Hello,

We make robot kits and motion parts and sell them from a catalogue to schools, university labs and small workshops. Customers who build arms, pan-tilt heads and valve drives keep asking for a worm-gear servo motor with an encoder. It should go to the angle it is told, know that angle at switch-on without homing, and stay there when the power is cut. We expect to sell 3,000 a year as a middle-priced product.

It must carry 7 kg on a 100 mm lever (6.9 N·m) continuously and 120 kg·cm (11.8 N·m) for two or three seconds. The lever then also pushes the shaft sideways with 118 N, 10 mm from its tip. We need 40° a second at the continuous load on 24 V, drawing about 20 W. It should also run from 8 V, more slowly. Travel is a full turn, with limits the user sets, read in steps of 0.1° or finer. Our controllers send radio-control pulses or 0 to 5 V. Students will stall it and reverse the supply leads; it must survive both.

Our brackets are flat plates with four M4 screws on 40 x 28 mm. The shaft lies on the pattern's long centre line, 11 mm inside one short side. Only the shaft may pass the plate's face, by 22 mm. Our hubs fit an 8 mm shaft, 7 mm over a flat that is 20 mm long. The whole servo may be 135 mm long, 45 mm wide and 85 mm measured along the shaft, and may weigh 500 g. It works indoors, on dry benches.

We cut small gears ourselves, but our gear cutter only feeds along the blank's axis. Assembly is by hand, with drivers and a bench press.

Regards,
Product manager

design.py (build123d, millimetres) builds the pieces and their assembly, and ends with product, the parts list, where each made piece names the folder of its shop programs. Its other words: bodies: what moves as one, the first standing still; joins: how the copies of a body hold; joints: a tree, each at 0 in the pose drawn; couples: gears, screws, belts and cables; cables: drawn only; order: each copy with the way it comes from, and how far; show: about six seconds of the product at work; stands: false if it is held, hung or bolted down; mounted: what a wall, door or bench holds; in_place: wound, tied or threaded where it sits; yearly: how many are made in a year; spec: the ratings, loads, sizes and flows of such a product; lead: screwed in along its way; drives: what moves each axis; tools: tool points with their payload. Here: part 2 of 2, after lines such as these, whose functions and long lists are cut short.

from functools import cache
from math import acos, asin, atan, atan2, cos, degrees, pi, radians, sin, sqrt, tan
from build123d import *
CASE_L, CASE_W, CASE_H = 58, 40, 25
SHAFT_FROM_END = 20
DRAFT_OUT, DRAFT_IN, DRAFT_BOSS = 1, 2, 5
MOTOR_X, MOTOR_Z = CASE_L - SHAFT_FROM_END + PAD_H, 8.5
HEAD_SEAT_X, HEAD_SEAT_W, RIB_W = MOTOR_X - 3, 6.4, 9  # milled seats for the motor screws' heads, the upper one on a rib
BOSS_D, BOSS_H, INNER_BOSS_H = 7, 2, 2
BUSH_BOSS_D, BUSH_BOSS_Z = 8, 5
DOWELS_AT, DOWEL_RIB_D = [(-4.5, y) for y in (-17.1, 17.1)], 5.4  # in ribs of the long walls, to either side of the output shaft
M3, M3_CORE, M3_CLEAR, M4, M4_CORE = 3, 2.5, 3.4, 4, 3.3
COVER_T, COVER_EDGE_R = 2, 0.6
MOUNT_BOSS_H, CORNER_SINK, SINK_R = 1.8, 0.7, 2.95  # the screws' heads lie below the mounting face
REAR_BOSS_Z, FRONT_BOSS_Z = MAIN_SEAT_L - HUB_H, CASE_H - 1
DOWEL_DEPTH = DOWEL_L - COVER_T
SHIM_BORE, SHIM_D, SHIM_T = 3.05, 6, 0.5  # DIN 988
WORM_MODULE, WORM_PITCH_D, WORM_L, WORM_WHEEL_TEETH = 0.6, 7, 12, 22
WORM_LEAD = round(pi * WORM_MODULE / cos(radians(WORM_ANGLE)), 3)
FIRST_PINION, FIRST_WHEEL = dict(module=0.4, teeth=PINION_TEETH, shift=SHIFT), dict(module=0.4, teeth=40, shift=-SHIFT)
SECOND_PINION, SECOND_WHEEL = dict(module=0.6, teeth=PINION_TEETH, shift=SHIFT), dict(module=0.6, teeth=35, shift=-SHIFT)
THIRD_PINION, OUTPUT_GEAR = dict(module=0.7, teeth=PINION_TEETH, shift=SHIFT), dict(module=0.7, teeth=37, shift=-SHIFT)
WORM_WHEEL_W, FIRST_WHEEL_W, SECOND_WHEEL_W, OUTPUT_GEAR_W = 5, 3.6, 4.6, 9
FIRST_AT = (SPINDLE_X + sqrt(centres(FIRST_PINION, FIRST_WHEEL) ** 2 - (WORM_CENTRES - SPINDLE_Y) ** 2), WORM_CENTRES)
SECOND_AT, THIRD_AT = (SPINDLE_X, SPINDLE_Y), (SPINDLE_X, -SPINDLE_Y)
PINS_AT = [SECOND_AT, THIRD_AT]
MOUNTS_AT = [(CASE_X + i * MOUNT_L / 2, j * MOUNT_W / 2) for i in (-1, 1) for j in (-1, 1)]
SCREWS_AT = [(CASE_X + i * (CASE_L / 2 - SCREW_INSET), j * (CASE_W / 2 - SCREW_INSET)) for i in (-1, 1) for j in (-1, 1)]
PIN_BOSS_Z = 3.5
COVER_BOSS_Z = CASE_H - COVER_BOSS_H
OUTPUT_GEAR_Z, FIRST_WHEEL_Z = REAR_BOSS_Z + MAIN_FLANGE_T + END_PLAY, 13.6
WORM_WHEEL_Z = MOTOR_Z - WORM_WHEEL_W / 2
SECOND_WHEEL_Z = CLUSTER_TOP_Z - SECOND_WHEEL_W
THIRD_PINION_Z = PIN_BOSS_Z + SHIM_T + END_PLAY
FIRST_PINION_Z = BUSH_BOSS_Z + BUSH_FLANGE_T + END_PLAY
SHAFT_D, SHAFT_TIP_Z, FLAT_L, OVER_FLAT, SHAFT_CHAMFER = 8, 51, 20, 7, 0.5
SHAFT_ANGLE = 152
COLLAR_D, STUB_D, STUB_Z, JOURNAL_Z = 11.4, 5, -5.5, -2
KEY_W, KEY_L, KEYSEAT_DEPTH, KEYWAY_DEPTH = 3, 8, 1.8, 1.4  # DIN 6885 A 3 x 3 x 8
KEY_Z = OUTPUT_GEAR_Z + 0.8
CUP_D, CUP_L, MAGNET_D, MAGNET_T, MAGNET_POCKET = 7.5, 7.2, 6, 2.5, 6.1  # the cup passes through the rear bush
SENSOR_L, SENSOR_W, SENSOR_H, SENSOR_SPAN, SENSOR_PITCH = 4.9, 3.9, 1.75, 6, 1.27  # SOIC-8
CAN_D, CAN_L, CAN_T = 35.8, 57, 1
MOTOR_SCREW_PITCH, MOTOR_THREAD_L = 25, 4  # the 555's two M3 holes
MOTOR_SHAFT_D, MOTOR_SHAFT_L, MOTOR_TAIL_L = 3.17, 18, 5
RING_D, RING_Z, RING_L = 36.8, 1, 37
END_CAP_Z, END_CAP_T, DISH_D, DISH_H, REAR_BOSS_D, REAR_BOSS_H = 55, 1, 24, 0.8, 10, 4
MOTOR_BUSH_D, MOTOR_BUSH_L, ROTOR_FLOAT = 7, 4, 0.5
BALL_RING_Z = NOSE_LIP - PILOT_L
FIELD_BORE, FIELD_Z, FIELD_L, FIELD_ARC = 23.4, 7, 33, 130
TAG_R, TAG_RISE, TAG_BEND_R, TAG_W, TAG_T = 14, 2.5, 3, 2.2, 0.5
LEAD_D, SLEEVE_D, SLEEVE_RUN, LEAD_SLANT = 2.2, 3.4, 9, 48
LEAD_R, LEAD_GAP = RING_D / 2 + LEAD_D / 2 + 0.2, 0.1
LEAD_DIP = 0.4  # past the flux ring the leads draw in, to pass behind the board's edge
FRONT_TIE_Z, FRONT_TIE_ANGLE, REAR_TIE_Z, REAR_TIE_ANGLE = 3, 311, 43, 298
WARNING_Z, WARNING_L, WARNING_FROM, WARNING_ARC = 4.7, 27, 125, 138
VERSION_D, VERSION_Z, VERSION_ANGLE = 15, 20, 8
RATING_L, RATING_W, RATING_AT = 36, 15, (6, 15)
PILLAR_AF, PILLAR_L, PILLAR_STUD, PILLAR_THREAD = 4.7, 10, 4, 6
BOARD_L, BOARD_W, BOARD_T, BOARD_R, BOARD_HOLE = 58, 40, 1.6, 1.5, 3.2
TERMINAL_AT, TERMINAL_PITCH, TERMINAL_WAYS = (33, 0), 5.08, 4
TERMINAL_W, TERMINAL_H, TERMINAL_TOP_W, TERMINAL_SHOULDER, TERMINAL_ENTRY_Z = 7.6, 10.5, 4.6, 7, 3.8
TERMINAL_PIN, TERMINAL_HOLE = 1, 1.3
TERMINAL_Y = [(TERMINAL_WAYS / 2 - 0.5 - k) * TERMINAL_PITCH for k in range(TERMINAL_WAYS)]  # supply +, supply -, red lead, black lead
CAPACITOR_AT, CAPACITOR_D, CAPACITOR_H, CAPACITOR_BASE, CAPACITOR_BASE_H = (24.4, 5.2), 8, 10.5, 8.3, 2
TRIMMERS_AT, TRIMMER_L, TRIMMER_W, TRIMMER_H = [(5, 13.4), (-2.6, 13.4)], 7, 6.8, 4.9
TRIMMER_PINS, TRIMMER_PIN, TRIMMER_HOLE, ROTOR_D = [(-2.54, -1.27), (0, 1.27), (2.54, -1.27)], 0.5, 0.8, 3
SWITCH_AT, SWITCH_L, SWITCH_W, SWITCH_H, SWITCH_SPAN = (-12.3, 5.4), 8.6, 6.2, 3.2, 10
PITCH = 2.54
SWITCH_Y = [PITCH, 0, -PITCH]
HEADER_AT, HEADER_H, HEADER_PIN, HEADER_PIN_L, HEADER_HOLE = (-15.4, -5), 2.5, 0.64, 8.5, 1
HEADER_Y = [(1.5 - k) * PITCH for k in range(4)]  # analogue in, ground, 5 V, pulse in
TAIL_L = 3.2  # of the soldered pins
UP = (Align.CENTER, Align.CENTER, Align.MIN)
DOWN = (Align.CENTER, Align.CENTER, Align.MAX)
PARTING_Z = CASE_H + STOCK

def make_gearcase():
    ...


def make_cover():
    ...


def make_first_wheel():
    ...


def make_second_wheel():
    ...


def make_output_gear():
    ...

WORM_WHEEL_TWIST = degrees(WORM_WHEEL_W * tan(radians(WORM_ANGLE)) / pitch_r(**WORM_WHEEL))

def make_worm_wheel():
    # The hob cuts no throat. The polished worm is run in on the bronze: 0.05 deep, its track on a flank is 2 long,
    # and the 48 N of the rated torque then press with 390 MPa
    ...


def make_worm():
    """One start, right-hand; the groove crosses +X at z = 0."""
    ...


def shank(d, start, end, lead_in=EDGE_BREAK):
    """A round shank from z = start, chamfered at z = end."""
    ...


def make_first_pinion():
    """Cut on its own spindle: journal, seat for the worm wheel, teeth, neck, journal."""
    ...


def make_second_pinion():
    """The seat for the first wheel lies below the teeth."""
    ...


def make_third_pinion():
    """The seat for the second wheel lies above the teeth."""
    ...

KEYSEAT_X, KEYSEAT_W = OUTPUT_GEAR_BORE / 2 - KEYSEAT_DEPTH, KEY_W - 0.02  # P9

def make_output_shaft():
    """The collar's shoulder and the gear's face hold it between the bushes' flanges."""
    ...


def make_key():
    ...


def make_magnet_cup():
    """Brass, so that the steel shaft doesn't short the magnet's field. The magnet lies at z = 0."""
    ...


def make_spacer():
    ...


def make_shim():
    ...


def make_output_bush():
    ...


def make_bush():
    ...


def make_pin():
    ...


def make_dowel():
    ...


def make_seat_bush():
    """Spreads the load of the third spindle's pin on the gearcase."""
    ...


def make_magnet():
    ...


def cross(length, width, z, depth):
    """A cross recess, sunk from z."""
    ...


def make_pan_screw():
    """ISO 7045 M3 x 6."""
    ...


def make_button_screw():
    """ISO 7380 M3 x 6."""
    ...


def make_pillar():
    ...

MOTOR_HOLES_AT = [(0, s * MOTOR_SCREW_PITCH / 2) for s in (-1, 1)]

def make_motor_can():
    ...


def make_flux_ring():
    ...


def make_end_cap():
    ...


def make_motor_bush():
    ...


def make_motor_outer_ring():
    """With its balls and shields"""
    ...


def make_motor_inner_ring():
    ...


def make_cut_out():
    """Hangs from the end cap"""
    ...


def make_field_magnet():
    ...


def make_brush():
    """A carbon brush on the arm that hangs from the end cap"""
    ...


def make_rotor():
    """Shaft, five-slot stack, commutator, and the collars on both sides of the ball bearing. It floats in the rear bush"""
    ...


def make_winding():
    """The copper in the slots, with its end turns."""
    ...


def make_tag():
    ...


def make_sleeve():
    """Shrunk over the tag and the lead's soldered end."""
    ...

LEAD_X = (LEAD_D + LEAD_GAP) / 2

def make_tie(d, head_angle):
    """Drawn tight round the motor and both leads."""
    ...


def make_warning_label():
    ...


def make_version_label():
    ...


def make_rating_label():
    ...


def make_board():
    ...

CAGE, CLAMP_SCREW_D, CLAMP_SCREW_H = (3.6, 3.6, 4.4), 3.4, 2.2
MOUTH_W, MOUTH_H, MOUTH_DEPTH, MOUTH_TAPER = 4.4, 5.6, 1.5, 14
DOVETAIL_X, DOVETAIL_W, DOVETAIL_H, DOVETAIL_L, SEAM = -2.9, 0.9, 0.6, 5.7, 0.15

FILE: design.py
def make_terminal_block():
    """Two halves of two ways, joined by their dovetails. The leads enter from +X."""
    w, top, length = TERMINAL_W / 2, TERMINAL_TOP_W / 2, TERMINAL_WAYS * TERMINAL_PITCH
    with BuildPart() as block:
        with BuildSketch(Plane.XZ) as section:
            Polygon((-w, 0), (w, 0), (w, TERMINAL_SHOULDER), (top, TERMINAL_H), (-top, TERMINAL_H), (0.7 - w, TERMINAL_SHOULDER),
                    (0.7 - w, TERMINAL_SHOULDER - 1), (-w, TERMINAL_SHOULDER - 1.3), align=None)
        extrude(amount=length / 2, both=True)
        with BuildSketch(Plane.XZ):
            add(section.sketch_local)
            offset(amount=-SEAM, kind=Kind.INTERSECTION, mode=Mode.SUBTRACT)
        extrude(amount=SEAM / 2, both=True, mode=Mode.SUBTRACT)
        for end, mode in ((length / 2, Mode.SUBTRACT), (-length / 2, Mode.ADD)):
            with BuildSketch():
                with Locations((DOVETAIL_X, end)):
                    Trapezoid(DOVETAIL_W, DOVETAIL_H, 75, align=(Align.CENTER, Align.MAX))
            extrude(amount=DOVETAIL_L, mode=mode)
        with BuildSketch(Plane.YZ.offset(w)):
            with Locations(*[(y, TERMINAL_ENTRY_Z) for y in TERMINAL_Y]):
                Rectangle(MOUTH_W, MOUTH_H)
        extrude(amount=-MOUTH_DEPTH, taper=MOUTH_TAPER, mode=Mode.SUBTRACT)
        with Locations(*[(0, y) for y in TERMINAL_Y]):
            with Locations((0, 0, TERMINAL_ENTRY_Z)):
                Cylinder(CLAMP_SCREW_D / 2, TERMINAL_H, align=UP, mode=Mode.SUBTRACT)
            with Locations((-CAGE[0] / 2, 0, TERMINAL_ENTRY_Z)):
                Box(TERMINAL_W, CAGE[1], CAGE[2], align=(Align.MIN, Align.CENTER, Align.CENTER), mode=Mode.SUBTRACT)
            Hole(TERMINAL_PIN / 2, TERMINAL_ENTRY_Z)
    return block.part


def make_terminal_clamp():
    """Cage, screw and solder pin of one way."""
    top = TERMINAL_ENTRY_Z + CAGE[2] / 2
    with BuildPart() as clamp:
        with Locations((0, 0, TERMINAL_ENTRY_Z)):
            Box(*CAGE)
            Cylinder(TERMINAL_PIN / 2, TERMINAL_ENTRY_Z + TAIL_L, align=DOWN)
            with Locations((CAGE[0] / 4, 0)):
                Box(CAGE[0], LEAD_D + 0.2, LEAD_D + 0.2, mode=Mode.SUBTRACT)
        add(shank(CLAMP_SCREW_D, top, top + CLAMP_SCREW_H, 0.4))
        add(cross(2.2, 0.6, top + CLAMP_SCREW_H, 0.8), mode=Mode.SUBTRACT)
    return clamp.part


def make_capacitor_base():
    with BuildPart() as base:
        Box(CAPACITOR_BASE, CAPACITOR_BASE, CAPACITOR_BASE_H, align=UP)
        chamfer(base.edges().filter_by(Axis.Z).group_by(Axis.Y)[0], 1.2)
    return base.part


def make_capacitor():
    r, z = CAPACITOR_D / 2, CAPACITOR_BASE_H
    with BuildPart() as can:
        with Locations((0, 0, z)):
            Cylinder(r, CAPACITOR_H - z, align=UP)
        fillet(can.edges().group_by(Axis.Z)[-1], 0.5)
        with Locations((0, 0, z + 1.5)):
            Torus(r + 0.3, 0.7, mode=Mode.SUBTRACT)
    return can.part


def make_trimmer():
    with BuildPart() as trimmer:
        Box(TRIMMER_L, TRIMMER_W, TRIMMER_H, align=UP)
        chamfer(trimmer.edges().filter_by(Axis.Z), 0.25)
        with Locations(*[(x, TRIMMER_W / 2) for x in (-1.3, 1.3)]):
            Box(0.7, 0.7, TRIMMER_H - 0.4, align=UP, mode=Mode.SUBTRACT)
        with Locations((0, 0, TRIMMER_H)):
            Hole(ROTOR_D / 2, 2)
            with PolarLocations(2.4, 11, -30, 264):
                Box(0.7, 0.2, 0.3, mode=Mode.SUBTRACT)
        with Locations(*TRIMMER_PINS):
            Cylinder(TRIMMER_PIN / 2, TAIL_L, align=DOWN)
    return trimmer.part


def make_trimmer_rotor():
    with BuildPart() as rotor:
        Cylinder(ROTOR_D / 2, 2, align=DOWN)
        add(cross(2.4, 0.6, 0, 1), mode=Mode.SUBTRACT)
    return rotor.part


SLIDER, SLIDER_THROW = 1.2, 1.4


def make_mode_switch():
    with BuildPart() as switch:
        Box(SWITCH_W, SWITCH_L, SWITCH_H, align=UP)
        with Locations(*[(0, y, SWITCH_H) for y in SWITCH_Y]):
            Box(SLIDER + SLIDER_THROW, SLIDER, SLIDER, mode=Mode.SUBTRACT)
    return switch.part


def make_switch_slider():
    with BuildPart() as slider:
        Box(SLIDER, SLIDER, 1.5, align=UP)
        fillet(slider.edges().group_by(Axis.Z)[-1], 0.3)
    return slider.part


def gull_wing(body, span, height, width, t=0.2):
    """A surface-mount leg that leaves a body of that width toward +X."""
    knee = body / 2 + 0.35
    with BuildPart() as leg:
        with BuildSketch(Plane.XZ):
            Polygon((body / 2, height), (knee, height), (knee + t, 0), (span / 2, 0), (span / 2, t), (knee + 2 * t, t), (knee + t, height + t), (body / 2, height + t), align=None)
        extrude(amount=width / 2, both=True)
    return leg.part


def make_switch_leg():
    return gull_wing(SWITCH_W, SWITCH_SPAN, 1.4, 1)


def make_header():
    with BuildPart() as header:
        with BuildSketch():
            with Locations(*[(0, y) for y in HEADER_Y]):
                Rectangle(PITCH, PITCH - 0.7)
                Rectangle(PITCH - 0.7, PITCH)
                Rectangle(HEADER_PIN - 0.04, HEADER_PIN - 0.04, mode=Mode.SUBTRACT)
        extrude(amount=HEADER_H)
    return header.part


def make_header_pin():
    with BuildPart() as pin:
        with Locations((0, 0, -TAIL_L)):
            Box(HEADER_PIN, HEADER_PIN, TAIL_L + HEADER_PIN_L, align=UP)
        chamfer(pin.edges().group_by(Axis.Z)[-1], 0.15)
    return pin.part


def make_angle_sensor():
    with BuildPart() as chip:
        Box(SENSOR_W, SENSOR_L, SENSOR_H, align=UP)
        with GridLocations(0, SENSOR_PITCH, 1, 4):
            for angle in (0, 180):
                add(gull_wing(SENSOR_W, SENSOR_SPAN, 0.8, 0.4), rotation=(0, 0, angle))
    return chip.part


def toward(a, b):
    return degrees(atan2(b[1] - a[1], b[0] - a[0]))


def meshed(turn, gear, at, mate, mate_at):
    """How far the mate is turned when it meshes with a gear that is turned so far."""
    line = toward(at, mate_at)
    return line + 180 + 180 / mate["teeth"] - (turn - line) * gear["teeth"] / mate["teeth"]


GEARBOX = Location((SHAFT_FROM_END, 0, CASE_W / 2), (-90, 0, 0))
OUTPUT = GEARBOX * Rot(0, 0, SHAFT_ANGLE)
MOTOR = Location((SHAFT_FROM_END + MOTOR_X, MOTOR_Z, CASE_W / 2), (0, 90, 0))
BOARD = Location((SHAFT_FROM_END, -BOSS_H - PILLAR_L, CASE_W / 2), (90, 0, 0))
PARTS = BOARD * Pos(0, 0, BOARD_T)
TAGS = [MOTOR * Location((s * TAG_R, 0, END_CAP_Z + END_CAP_T), (0, 0, -90 - s * LEAD_SLANT)) for s in (-1, 1)]


def in_gearbox(at, z, turn=0):
    return GEARBOX * Location((*at, z), (0, 0, turn))


if __name__ == "__main__":
    third_turn = meshed(SHAFT_ANGLE, OUTPUT_GEAR, (0, 0), THIRD_PINION, THIRD_AT)
    second_turn = meshed(0, SECOND_WHEEL, THIRD_AT, SECOND_PINION, SECOND_AT)
    first_turn = meshed(0, FIRST_WHEEL, SECOND_AT, FIRST_PINION, FIRST_AT)
    worm_turn = -360 * (MOTOR_SHAFT_L - MOTOR_X + FIRST_AT[0]) / WORM_LEAD
    bush, pin, shim, pillar = make_bush(), make_pin(), make_shim(), make_pillar()
    output_bush, dowel, pan_screw, button_screw = make_output_bush(), make_dowel(), make_pan_screw(), make_button_screw()
    field_magnet, brush, tag, sleeve = make_field_magnet(), make_brush(), make_tag(), make_sleeve()
    clamp, trimmer, trimmer_rotor = make_terminal_clamp(), make_trimmer(), make_trimmer_rotor()
    slider, leg, header_pin = make_switch_slider(), make_switch_leg(), make_header_pin()
    label_y = CASE_W / 2 - (PARTING_Z - RATING_AT[1]) * tan(radians(DRAFT_OUT))
    assembly = Compound(children=[
        GEARBOX * make_gearcase(),  # Gearcase-1
        GEARBOX * Pos(0, 0, CASE_H) * make_cover(),  # Cover-1
        *[in_gearbox(at, CASE_H + COVER_T - CORNER_SINK) * button_screw for at in SCREWS_AT],  # Cover screw
        *[in_gearbox(at, CASE_H - DOWEL_DEPTH) * dowel for at in DOWELS_AT],  # Dowel
        GEARBOX * Pos(0, 0, REAR_BOSS_Z) * output_bush,  # Output bush-1
        GEARBOX * Pos(0, 0, FRONT_BOSS_Z) * Rot(180, 0, 0) * output_bush,  # Output bush-2
        in_gearbox(FIRST_AT, BUSH_BOSS_Z) * bush,  # Bush-1
        in_gearbox(FIRST_AT, COVER_BOSS_Z) * Rot(180, 0, 0) * bush,  # Bush-2
        *[in_gearbox(at, 0) * pin for at in PINS_AT],  # Gear pin
        in_gearbox(THIRD_AT, 0) * make_seat_bush(),  # Seat bush-1
        in_gearbox(THIRD_AT, PIN_BOSS_Z) * shim,  # Shim-1
        *[in_gearbox(at, COVER_BOSS_Z - SHIM_T) * shim for at in PINS_AT],  # Shim
        in_gearbox(SECOND_AT, PIN_BOSS_Z) * make_spacer(),  # Spacer-1
        MOTOR * Location((0, 0, -MOTOR_SHAFT_L), (0, 0, worm_turn)) * make_worm(),  # Worm-1
        in_gearbox(FIRST_AT, WORM_WHEEL_Z, -90 - WORM_WHEEL_TWIST / 2) * make_worm_wheel(),  # Worm wheel-1
        in_gearbox(FIRST_AT, FIRST_PINION_Z, first_turn) * make_first_pinion(),  # First pinion-1
        in_gearbox(SECOND_AT, FIRST_WHEEL_Z) * make_first_wheel(),  # First wheel-1
        in_gearbox(SECOND_AT, FIRST_WHEEL_Z, second_turn) * make_second_pinion(),  # Second pinion-1
        in_gearbox(THIRD_AT, SECOND_WHEEL_Z) * make_second_wheel(),  # Second wheel-1
        in_gearbox(THIRD_AT, THIRD_PINION_Z, third_turn) * make_third_pinion(),  # Third pinion-1
        OUTPUT * Pos(0, 0, OUTPUT_GEAR_Z) * make_output_gear(),  # Output gear-1
        OUTPUT * make_output_shaft(),  # Output shaft-1
        OUTPUT * Pos(KEYSEAT_X, 0, KEY_Z + KEY_L / 2) * make_key(),  # Key-1
        OUTPUT * Pos(0, 0, JOURNAL_Z - CUP_L) * make_magnet_cup(),  # Magnet cup-1
        OUTPUT * Pos(0, 0, JOURNAL_Z - CUP_L) * make_magnet(),  # Encoder magnet-1
        MOTOR * make_motor_can(),  # Motor can-1
        MOTOR * Pos(0, 0, RING_Z) * make_flux_ring(),  # Motor flux ring-1
        MOTOR * Pos(0, 0, END_CAP_Z) * make_end_cap(),  # Motor end cap-1
        MOTOR * Pos(0, 0, BALL_RING_Z) * make_motor_outer_ring(),  # Motor bearing outer ring-1
        MOTOR * Pos(0, 0, BALL_RING_Z) * make_motor_inner_ring(),  # Motor bearing inner ring-1
        MOTOR * Pos(0, 0, END_CAP_Z + END_CAP_T + REAR_BOSS_H - MOTOR_BUSH_L) * make_motor_bush(),  # Motor bush-1
        MOTOR * Pos(0, TAG_R, END_CAP_Z) * make_cut_out(),  # Motor cut-out-1
        *[MOTOR * Location((0, 0, FIELD_Z), (0, 0, a - FIELD_ARC / 2)) * field_magnet for a in (0, 180)],  # Motor magnet
        *[MOTOR * Rot(0, 0, a) * brush for a in (0, 180)],  # Motor brush
        *[place * tag for place in TAGS],  # Motor tag
        MOTOR * make_rotor(),  # Motor rotor-1
        MOTOR * make_winding(),  # Motor winding-1
        *[MOTOR * Location((*at, HEAD_SEAT_X - MOTOR_X), (180, 0, 0)) * button_screw for at in MOTOR_HOLES_AT],  # Motor screw
        *[place * sleeve for place in TAGS],  # Sleeve
        MOTOR * Pos(0, 0, FRONT_TIE_Z) * make_tie(RING_D, FRONT_TIE_ANGLE),  # Front tie-1
        MOTOR * Pos(0, 0, REAR_TIE_Z) * make_tie(CAN_D, REAR_TIE_ANGLE),  # Rear tie-1
        MOTOR * Location((0, 0, WARNING_Z), (0, 0, WARNING_FROM)) * make_warning_label(),  # Warning label-1
        MOTOR * Location((0, 0, VERSION_Z), (0, 0, VERSION_ANGLE)) * make_version_label(),  # Version label-1
        GEARBOX * Location((RATING_AT[0], label_y, RATING_AT[1]), (-90 - DRAFT_OUT, 0, 0)) * make_rating_label(),  # Rating label-1
        *[BOARD * Pos(*at, -PILLAR_L) * pillar for at in MOUNTS_AT],  # Pillar
        BOARD * make_board(),  # Board-1
        *[PARTS * Pos(*at) * pan_screw for at in MOUNTS_AT],  # Board screw
        PARTS * Pos(*TERMINAL_AT) * make_terminal_block(),  # Terminal block-1
        *[PARTS * Pos(*TERMINAL_AT) * Pos(0, y) * clamp for y in TERMINAL_Y],  # Terminal clamp
        PARTS * Pos(*CAPACITOR_AT) * make_capacitor_base(),  # Capacitor base-1
        PARTS * Pos(*CAPACITOR_AT) * make_capacitor(),  # Capacitor-1
        *[PARTS * Pos(*at) * trimmer for at in TRIMMERS_AT],  # Trimmer
        *[PARTS * Pos(*at, TRIMMER_H) * trimmer_rotor for at in TRIMMERS_AT],  # Trimmer rotor
        PARTS * Pos(*SWITCH_AT) * make_mode_switch(),  # Mode switch-1
        *[PARTS * Pos(*SWITCH_AT) * Pos(-SLIDER_THROW / 2, y, SWITCH_H - SLIDER / 2) * slider for y in SWITCH_Y],  # Switch slider
        *[PARTS * Pos(*SWITCH_AT) * Location((0, y, 0), (0, 0, a)) * leg for y in SWITCH_Y for a in (0, 180)],  # Switch leg
        PARTS * Pos(*HEADER_AT) * make_header(),  # Header-1
        *[PARTS * Pos(*HEADER_AT) * Pos(0, y) * header_pin for y in HEADER_Y],  # Header pin
        BOARD * Rot(180, 0, 0) * make_angle_sensor(),  # Angle sensor-1
    ])


def spot(place, *point):
    return list((place * Pos(*point)).position)


def heading(place, *way):
    return list((place * Pos(*way)).position - place.position)


def copies(name, count):
    return [f"{name}-{k + 1}" for k in range(count)]


def motor_lead(side, loop, finish):
    """From its tag over the motor's rim, along the can under both ties, through a loop behind the board and over its edge into the terminal."""
    tag, x, z = TAGS[side > 0], side * LEAD_X, TAG_RISE + TAG_BEND_R
    entry = PARTS * Pos(*TERMINAL_AT) * Pos(0, TERMINAL_Y[2 + (side > 0)], TERMINAL_ENTRY_Z)
    points = [(tag, (TAG_BEND_R + 0.5, 0, z), (1, 0, 0)),
              (tag, (TAG_BEND_R + SLEEVE_RUN, 0, z), (1, 0, 0)),
              (MOTOR, (x, -LEAD_R, CAN_L - 1.5), (0, 0, -1)),
              (MOTOR, (x, -LEAD_R, REAR_TIE_Z), (0, 0, -1)),
              (MOTOR, (x, -LEAD_R, FRONT_TIE_Z), (0, 0, -1)),
              (MOTOR, (x, LEAD_DIP - LEAD_R, -1), (0, 0, -1)),
              *[(Location(), at, way) for at, way in loop],
              (entry, (TERMINAL_W / 2, 0, 0), (-1, 0, 0)),
              (entry, (0, 0, 0), (-1, 0, 0))]
    return {"d": LEAD_D, "finish": finish, "through": [["frame", spot(p, *at), heading(p, *way)] for p, at, way in points]}


# The leads bend at 3.5 over the board's edge; behind it they turn at 6.5, clear of each other and of the solder pins
RED_LOOP = [((51.2, -5.2, 23.6), (-0.9, 1, 0.7)), ((37.1, -2.9, 19.9), (-0.3, -0.2, -1)), ((46.1, -5.5, 11.3), (1, 0, 0.2)),
            ((58.5, -9.9, 11.8), (1, -0.8, -0.1)), ((62.5, -14.5, 14.8), (-0.1, -1, 0.9))]
BLACK_LOOP = [((49.5, -10.1, 22), (-1, 0.1, 1)), ((36.3, -7, 15), (0.3, 0, -1)), ((47.8, -7.5, 9.7), (1, -0.1, 0.3)),
              ((59, -10.1, 9.1), (1, -0.6, 0)), ((61.5, -14, 11), (-0.1, -1, 0.4))]


def made(folder, material, finish):
    return {"folder": folder, "material": material, "finish": finish}


def bought(name, material, finish, grams, **more):
    return {"bought": name, "material": material, "finish": finish, "grams": grams, **more}


def thread(male, start, end):
    return {"male": male, "d": M3, "pitch": 0.5, "from": list(start), "to": list(end)}


def spindle(name, at):
    return {"name": name, "type": "hinge", "on": "frame", "moves": name, "at": spot(GEARBOX, *at, FIRST_WHEEL_Z), "axis": [0, 1, 0]}


MOTOR_UNIT = "brushed DC motor 555, 24 V, 6000 rpm, rated 24 mN m, with front ball bearing and thermal cut-out"
TERMINAL_UNIT = "screw terminal, 4 ways, 5.08 mm, 300 V 10 A"
CAPACITOR_UNIT = "electrolytic capacitor 220 uF 35 V, 8 x 10.5"
TRIMMER_UNIT = "cermet trimmer 3362P, 10k"
SWITCH_UNIT = "DIP switch, 3 ways, surface mount"
HEADER_UNIT = "pin header 1 x 4, 2.54 mm"
GEAR_STEEL, SHAFT_STEEL = "case-hardening steel 16MnCr5", "alloy steel 42CrMo4"
COVER_SIDE, BOARD_SIDE, MOTOR_SIDE, FREE_END = [0, 1, 0], [0, -1, 0], [1, 0, 0], [-1, 0, 0]
MOTOR_PARTS = ["Motor can-1", "Motor flux ring-1", "Motor end cap-1", "Motor rotor-1", "Motor winding-1", "Motor bearing outer ring-1", "Motor bearing inner ring-1",
               "Motor bush-1", "Motor cut-out-1", *copies("Motor magnet", 2), *copies("Motor brush", 2), *copies("Motor tag", 2)]

product = {
    "name": "Worm-gear robot servo with magnetic encoder",
    "yearly": 3000,
    "pieces": {
        "Gearcase": made("gearcase", "aluminium A380", "aluminium"),
        "Cover": made("cover", "aluminium A380", "aluminium"),
        "Worm": made("worm", GEAR_STEEL, "steel"),
        "Worm wheel": made("worm_wheel", "phosphor bronze", "bronze"),
        "First pinion": made("first_pinion", GEAR_STEEL, "steel"),
        "First wheel": made("first_wheel", GEAR_STEEL, "steel"),
        "Second pinion": made("second_pinion", GEAR_STEEL, "steel"),
        "Second wheel": made("second_wheel", GEAR_STEEL, "steel"),
        "Third pinion": made("third_pinion", GEAR_STEEL, "steel"),
        "Output gear": made("output_gear", GEAR_STEEL, "steel"),
        "Output shaft": made("output_shaft", SHAFT_STEEL, "steel"),
        "Spacer": made("spacer", "brass C360", "brass"),
        "Magnet cup": made("magnet_cup", "brass C360", "brass"),
        "Seat bush": made("seat_bush", SHAFT_STEEL, "steel"),
        "Board": made("board", "FR4", "#4d2a5e plastic"),
        "Output bush": bought("wrapped flanged bush ISO 3547 8 x 10 x 5.5, bronze and PTFE lined", "steel DC01", "bronze", 1.8),
        "Dowel": {"bought": "ISO2338 3x8"},
        "Bush": bought("wrapped flanged bush ISO 3547 3 x 4.5 x 4, bronze and PTFE lined", "steel DC01", "bronze", 0.4),
        "Gear pin": bought("hardened dowel pin ISO 8734 3 x 26", "bearing steel 100Cr6", "steel", 1.4),
        "Shim": bought("shim ring DIN 988 3 x 6 x 0.5", "spring steel", "steel", 0.08),
        "Key": bought("parallel key DIN 6885 A 3 x 3 x 8", "steel C45", "steel", 0.5),
        "Encoder magnet": {"bought": "MAGNET 6x2.5"},  # magnetised across its diameter
        "Cover screw": {"bought": "ISO7380 M3x6"},
        "Motor screw": {"bought": "ISO7380 M3x6"},
        "Board screw": {"bought": "ISO7045 M3x6", "finish": "chrome"},
        "Pillar": bought("hex standoff M3 x 10 + 4, male-female", "brass C360", "brass", 1.5,
                         threads=[thread(True, (0, 0, 0), (0, 0, -PILLAR_STUD)), thread(False, (0, 0, PILLAR_L), (0, 0, PILLAR_L - PILLAR_THREAD))]),
        "Motor can": bought(MOTOR_UNIT, "steel DC01", "zinc steel", 57, threads=[thread(False, (*at, 0), (*at, MOTOR_THREAD_L)) for at in MOTOR_HOLES_AT]),
        "Motor flux ring": bought(MOTOR_UNIT, "steel DC01", "#b9c3cb paint", 16),
        "Motor end cap": bought(MOTOR_UNIT, "steel DC01", "zinc steel", 9),
        "Motor bush": bought(MOTOR_UNIT, "sintered bronze", "bronze", 0.8),
        "Motor bearing outer ring": bought(MOTOR_UNIT, "bearing steel 100Cr6", "steel", 1),
        "Motor bearing inner ring": bought(MOTOR_UNIT, "bearing steel 100Cr6", "steel", 0.4),
        "Motor cut-out": bought(MOTOR_UNIT, "steel DC01", "zinc steel", 0.5),
        "Motor magnet": bought(MOTOR_UNIT, "ferrite", "dark grey paint", 27),
        "Motor brush": bought(MOTOR_UNIT, "graphite", "dark grey paint", 0.5),
        "Motor tag": bought(MOTOR_UNIT, "brass C260", "brass", 0.06),
        "Motor rotor": bought(MOTOR_UNIT, "steel C45", "steel", 66),
        "Motor winding": bought(MOTOR_UNIT, "copper", "copper", 25),
        "Sleeve": bought("heat-shrink sleeve 3.2", "rubber", "black rubber", 0.1),
        "Front tie": bought("nylon cable tie 3 x 150", "PA6", "black plastic", 0.5, flexible=True),
        "Rear tie": bought("nylon cable tie 3 x 200", "PA6", "black plastic", 0.5, flexible=True),
        "Warning label": bought("self-adhesive film label 44 x 27", "PVC", "#f7dc12 plastic", 0.1),
        "Version label": bought("self-adhesive film label 15", "PVC", "white plastic", 0.02),
        "Rating label": bought("self-adhesive film label 36 x 15", "PVC", "white plastic", 0.05),
        "Terminal block": bought(TERMINAL_UNIT, "PA6 V0", "#5fb46a plastic", 1.5),
        "Terminal clamp": bought(TERMINAL_UNIT, "brass C260", "zinc steel", 0.6),
        "Capacitor base": bought(CAPACITOR_UNIT, "PPS-GF40", "black plastic", 0.2),
        "Capacitor": bought(CAPACITOR_UNIT, "aluminium 1050-H14", "aluminium", 0.8),
        "Trimmer": bought(TRIMMER_UNIT, "PBT-GF30", "#2472c8 plastic", 0.4),
        "Trimmer rotor": bought(TRIMMER_UNIT, "PBT-GF30", "#cfc4b4 plastic", 0.02),
        "Mode switch": bought(SWITCH_UNIT, "PPS-GF40", "black plastic", 0.3),
        "Switch slider": bought(SWITCH_UNIT, "PA6", "#e8d5b5 plastic", 0.01),
        "Switch leg": bought(SWITCH_UNIT, "phosphor bronze", "brass", 0.005),
        "Header": bought(HEADER_UNIT, "PBT-GF30", "#f2c81e plastic", 0.1),
        "Header pin": bought(HEADER_UNIT, "brass C260", "zinc steel", 0.04),
        "Angle sensor": bought("12-bit magnetic encoder chip AS5600, 3.3 V", "epoxy", "black plastic", 0.1),
    },
    "bodies": {
        "frame": ["Gearcase-1"],
        "output": ["Output shaft-1", "Output gear-1", "Key-1", "Magnet cup-1", "Encoder magnet-1"],
        "third spindle": ["Third pinion-1", "Second wheel-1"],
        "second spindle": ["Second pinion-1", "First wheel-1"],
        "first spindle": ["First pinion-1", "Worm wheel-1"],
        "rotor": ["Motor rotor-1", "Motor winding-1", "Motor bearing inner ring-1", "Worm-1"],
    },
    # Screws and pillars are set with threadlocker and the gears are packed with 4 g of grease; neither is listed
    "joins": [
        ["Output bush-1", "Gearcase-1", "press"], ["Output bush-2", "Cover-1", "press"],
        ["Bush-1", "Gearcase-1", "press"], ["Bush-2", "Cover-1", "press"],
        *[[name, "Gearcase-1", "press"] for name in ("Gear pin-1", "Seat bush-1", *copies("Dowel", 2))],
        ["Gear pin-2", "Seat bush-1", "press"],
        *[[name, "Output shaft-1", "press"] for name in ("Output gear-1", "Key-1")],
        ["Magnet cup-1", "Output shaft-1", "glue"], ["Encoder magnet-1", "Magnet cup-1", "glue"],
        ["Worm-1", "Motor rotor-1", "press"], ["Worm wheel-1", "First pinion-1", "press"],
        ["First wheel-1", "Second pinion-1", "press"], ["Second wheel-1", "Third pinion-1", "press"],
        # The capacitor is soldered by its two leads, which lie under its base
        *[[name, "Board-1", "solder"] for name in (*copies("Terminal clamp", 4), "Capacitor base-1", *copies("Trimmer", 2),
                                                   *copies("Switch leg", 6), *copies("Header pin", 4), "Angle sensor-1")],
        *[[name, "Header-1", "press"] for name in copies("Header pin", 4)],
        ["Sleeve-1", "Motor tag-1", "press"], ["Sleeve-2", "Motor tag-2", "press"],  # shrunk on by heat over the leads' soldered ends
        ["Front tie-1", "Motor flux ring-1", "tie"], ["Rear tie-1", "Motor can-1", "tie"],
        ["Warning label-1", "Motor flux ring-1", "glue"], ["Version label-1", "Motor flux ring-1", "glue"], ["Rating label-1", "Gearcase-1", "glue"],
    ],
    "joints": [
        {**spindle("output", (0, 0)), "range": [-180, 180]},
        spindle("third spindle", THIRD_AT), spindle("second spindle", SECOND_AT), spindle("first spindle", FIRST_AT),
        {"name": "rotor", "type": "hinge", "on": "frame", "moves": "rotor", "at": spot(MOTOR, 0, 0, 0), "axis": MOTOR_SIDE},
    ],
    "couples": [
        {"follows": "third spindle", "drive": "output", "ratio": -OUTPUT_GEAR["teeth"] / THIRD_PINION["teeth"], "between": ["Third pinion-1", "Output gear-1"]},
        {"follows": "second spindle", "drive": "third spindle", "ratio": -SECOND_WHEEL["teeth"] / SECOND_PINION["teeth"], "between": ["Second pinion-1", "Second wheel-1"]},
        {"follows": "first spindle", "drive": "second spindle", "ratio": -FIRST_WHEEL["teeth"] / FIRST_PINION["teeth"], "between": ["First pinion-1", "First wheel-1"]},
        {"follows": "rotor", "drive": "first spindle", "ratio": -WORM_WHEEL_TEETH, "between": ["Worm-1", "Worm wheel-1"]},
    ],
    # The motor gives 0.039 N m an ampere over its idle 0.25 A, and 24 mN m (0.87 A) without a break. Running in grease, at a friction of 0.05,
    # the train passes 49% (worm 60%; spurs, journals and the motor's ball bearing 82%): 6.9 N m take 21 mN m at 48 degrees a second, 11.8 N m 36.
    # From rest, at a friction of 0.1, it passes 36%, and 11.8 N m take 1.5 A. The greased worm holds the load without power, but may creep if shaken.
    # The controller allows 2.5 A for 0.2 s to break away, which starts the peak up to a friction of 0.18, then 1.5 A for 5 s,
    # then the motor's rated 0.87 A, and holds the speed to 40 degrees a second. Its program is left out
    "drives": [{"joint": "output", "by": ["Motor can-1", "Motor rotor-1"], "rated": 6.9, "peak": 11.8, "speed": 40, "brake": False}],
    # The rated 70 kg cm (120 for moments): 7 kg on the user's 100 mm lever, which is clamped on the flat and left out
    "tools": [{"on": "Output shaft-1", "at": spot(GEARBOX, -100, 0, SHAFT_TIP_Z - FLAT_L / 2), "payload_kg": 7}],
    # Supply: 8 to 24 V, 5 A, from the machine to terminal ways 1 and 2; the machine's stop button cuts it.
    # Motor rail: the supply behind a 2 A fuse and a polarity switch, to the H-bridge; 0.8 A at rated torque, 1.2 to 1.5 A at the peak.
    # A comparator opens the bridge at 3 A without the program; if a transistor fails shut, the stalled motor's 5.45 A open the fuse.
    # Motor: H-bridge to ways 3 and 4, then the red and the black lead, 0.75 mm2, to the tags; its own cut-out opens when the winding overheats.
    # 6.5 V, 0.6 A: step-down converter, for the gate drivers and the 5 V regulator.
    # 5 V, 0.15 A: regulator, for the header's plus pin and the 3.3 V regulator.
    # 3.3 V, 0.05 A drawn: regulator, for controller, amplifier, trimmers, lamps and encoder.
    # Encoder: on the board's underside, I2C to the controller. Command: header pin S (pulses) or A (0 to 5 V).
    "cables": [motor_lead(-1, RED_LOOP, "#d81e2c plastic"), motor_lead(1, BLACK_LOOP, "black plastic")],
    "order": [
        {"put": ["Gearcase-1"]},
        {"put": ["Output bush-1", "Bush-1", "Seat bush-1"], "from": COVER_SIDE, "travel": 30},
        {"put": copies("Dowel", 2), "from": COVER_SIDE, "travel": 10},
        {"group": "motor", "steps": [
            {"put": MOTOR_PARTS},
            {"put": ["Worm-1"], "from": FREE_END, "travel": 20},
            {"put": copies("Sleeve", 2), "in_place": "threaded"},
            {"put": ["Warning label-1"], "from": [0, -0.3, 1], "travel": 20},
            {"put": ["Version label-1"], "from": [0, 0, -1], "travel": 20}]},
        {"put": ["@motor"], "from": MOTOR_SIDE, "travel": 25},
        {"put": ["Motor screw-1"], "path": [[-8, 0, 0], [0, -20, 0]]},
        {"put": ["Motor screw-2"], "from": FREE_END, "travel": 65},
        {"put": copies("Gear pin", 2), "from": COVER_SIDE, "travel": 30},
        {"put": ["Shim-1", "Spacer-1"], "from": COVER_SIDE, "travel": 30},
        {"group": "output", "steps": [
            {"put": ["Output shaft-1"]},
            {"put": ["Key-1"], "from": heading(OUTPUT, 1, 0, 0), "travel": 10},
            {"put": ["Output gear-1"], "from": BOARD_SIDE, "travel": 25}]},
        {"put": ["@output"], "from": COVER_SIDE, "travel": 35},
        {"group": "first spindle", "steps": [{"put": ["First pinion-1"]}, {"put": ["Worm wheel-1"], "from": BOARD_SIDE, "travel": 12}]},
        {"put": ["@first spindle"], "from": COVER_SIDE, "travel": 30, "lead": 360 * WORM_WHEEL_W / WORM_WHEEL_TWIST, "at": spot(GEARBOX, *FIRST_AT, 0)},
        {"group": "second spindle", "steps": [{"put": ["Second pinion-1"]}, {"put": ["First wheel-1"], "from": BOARD_SIDE, "travel": 8}]},
        {"put": ["@second spindle"], "from": COVER_SIDE, "travel": 20},
        {"group": "third spindle", "steps": [{"put": ["Third pinion-1"]}, {"put": ["Second wheel-1"], "from": COVER_SIDE, "travel": 8}]},
        {"put": ["@third spindle"], "from": COVER_SIDE, "travel": 30},
        {"put": ["Shim-2", "Shim-3"], "from": COVER_SIDE, "travel": 10},
        {"group": "cover", "steps": [
            {"put": ["Cover-1"]},
            {"put": ["Output bush-2", "Bush-2"], "from": BOARD_SIDE, "travel": 25}]},
        {"put": ["@cover"], "from": COVER_SIDE, "travel": 50},
        {"put": copies("Cover screw", 4), "from": COVER_SIDE, "travel": 12},
        {"put": ["Magnet cup-1"], "from": BOARD_SIDE, "travel": 10},
        {"put": ["Encoder magnet-1"], "from": BOARD_SIDE, "travel": 6},
        {"put": copies("Pillar", 4), "from": BOARD_SIDE, "travel": 10},
        {"group": "board", "steps": [
            {"put": ["Board-1"]},
            {"put": ["Angle sensor-1"], "from": COVER_SIDE, "travel": 6},
            {"put": ["Capacitor base-1", "Capacitor-1"], "from": BOARD_SIDE, "travel": 6},
            {"put": ["Mode switch-1", *copies("Switch slider", 3), *copies("Switch leg", 6)], "from": BOARD_SIDE, "travel": 12},
            {"put": ["Trimmer-1", "Trimmer rotor-1"], "from": BOARD_SIDE, "travel": 15},
            {"put": ["Trimmer-2", "Trimmer rotor-2"], "from": BOARD_SIDE, "travel": 15},
            {"put": ["Header-1", *copies("Header pin", 4)], "from": BOARD_SIDE, "travel": 15},
            {"put": ["Terminal block-1", *copies("Terminal clamp", 4)], "from": BOARD_SIDE, "travel": 15}]},
        {"put": ["@board"], "from": BOARD_SIDE, "travel": 15},
        {"put": copies("Board screw", 4), "from": BOARD_SIDE, "travel": 18},
        {"put": ["Front tie-1", "Rear tie-1"], "in_place": "tied"},
        {"put": ["Rating label-1"], "from": [0, 0, -1], "travel": 10},
    ],
    "show": [{"move": {"output": 90}, "seconds": 2.4}, {"move": {"output": -120}, "seconds": 5.4}, {"move": {"output": 0}, "seconds": 3.1}],
    "stands": False,
    "mounted": ["Cover-1"],
    "spec": {
        "grams": 447, "volts": 24, "watts": 20,
        "mates": [["Cover-1", "M4"]],
        "loads": [{"joint": "output", "newton_metres": 11.8},
                  {"on": "Output shaft-1", "newtons": 118, "way": [0, 0, -1], "at": spot(GEARBOX, 0, 0, SHAFT_TIP_Z - FLAT_L / 2)}],
    },
}
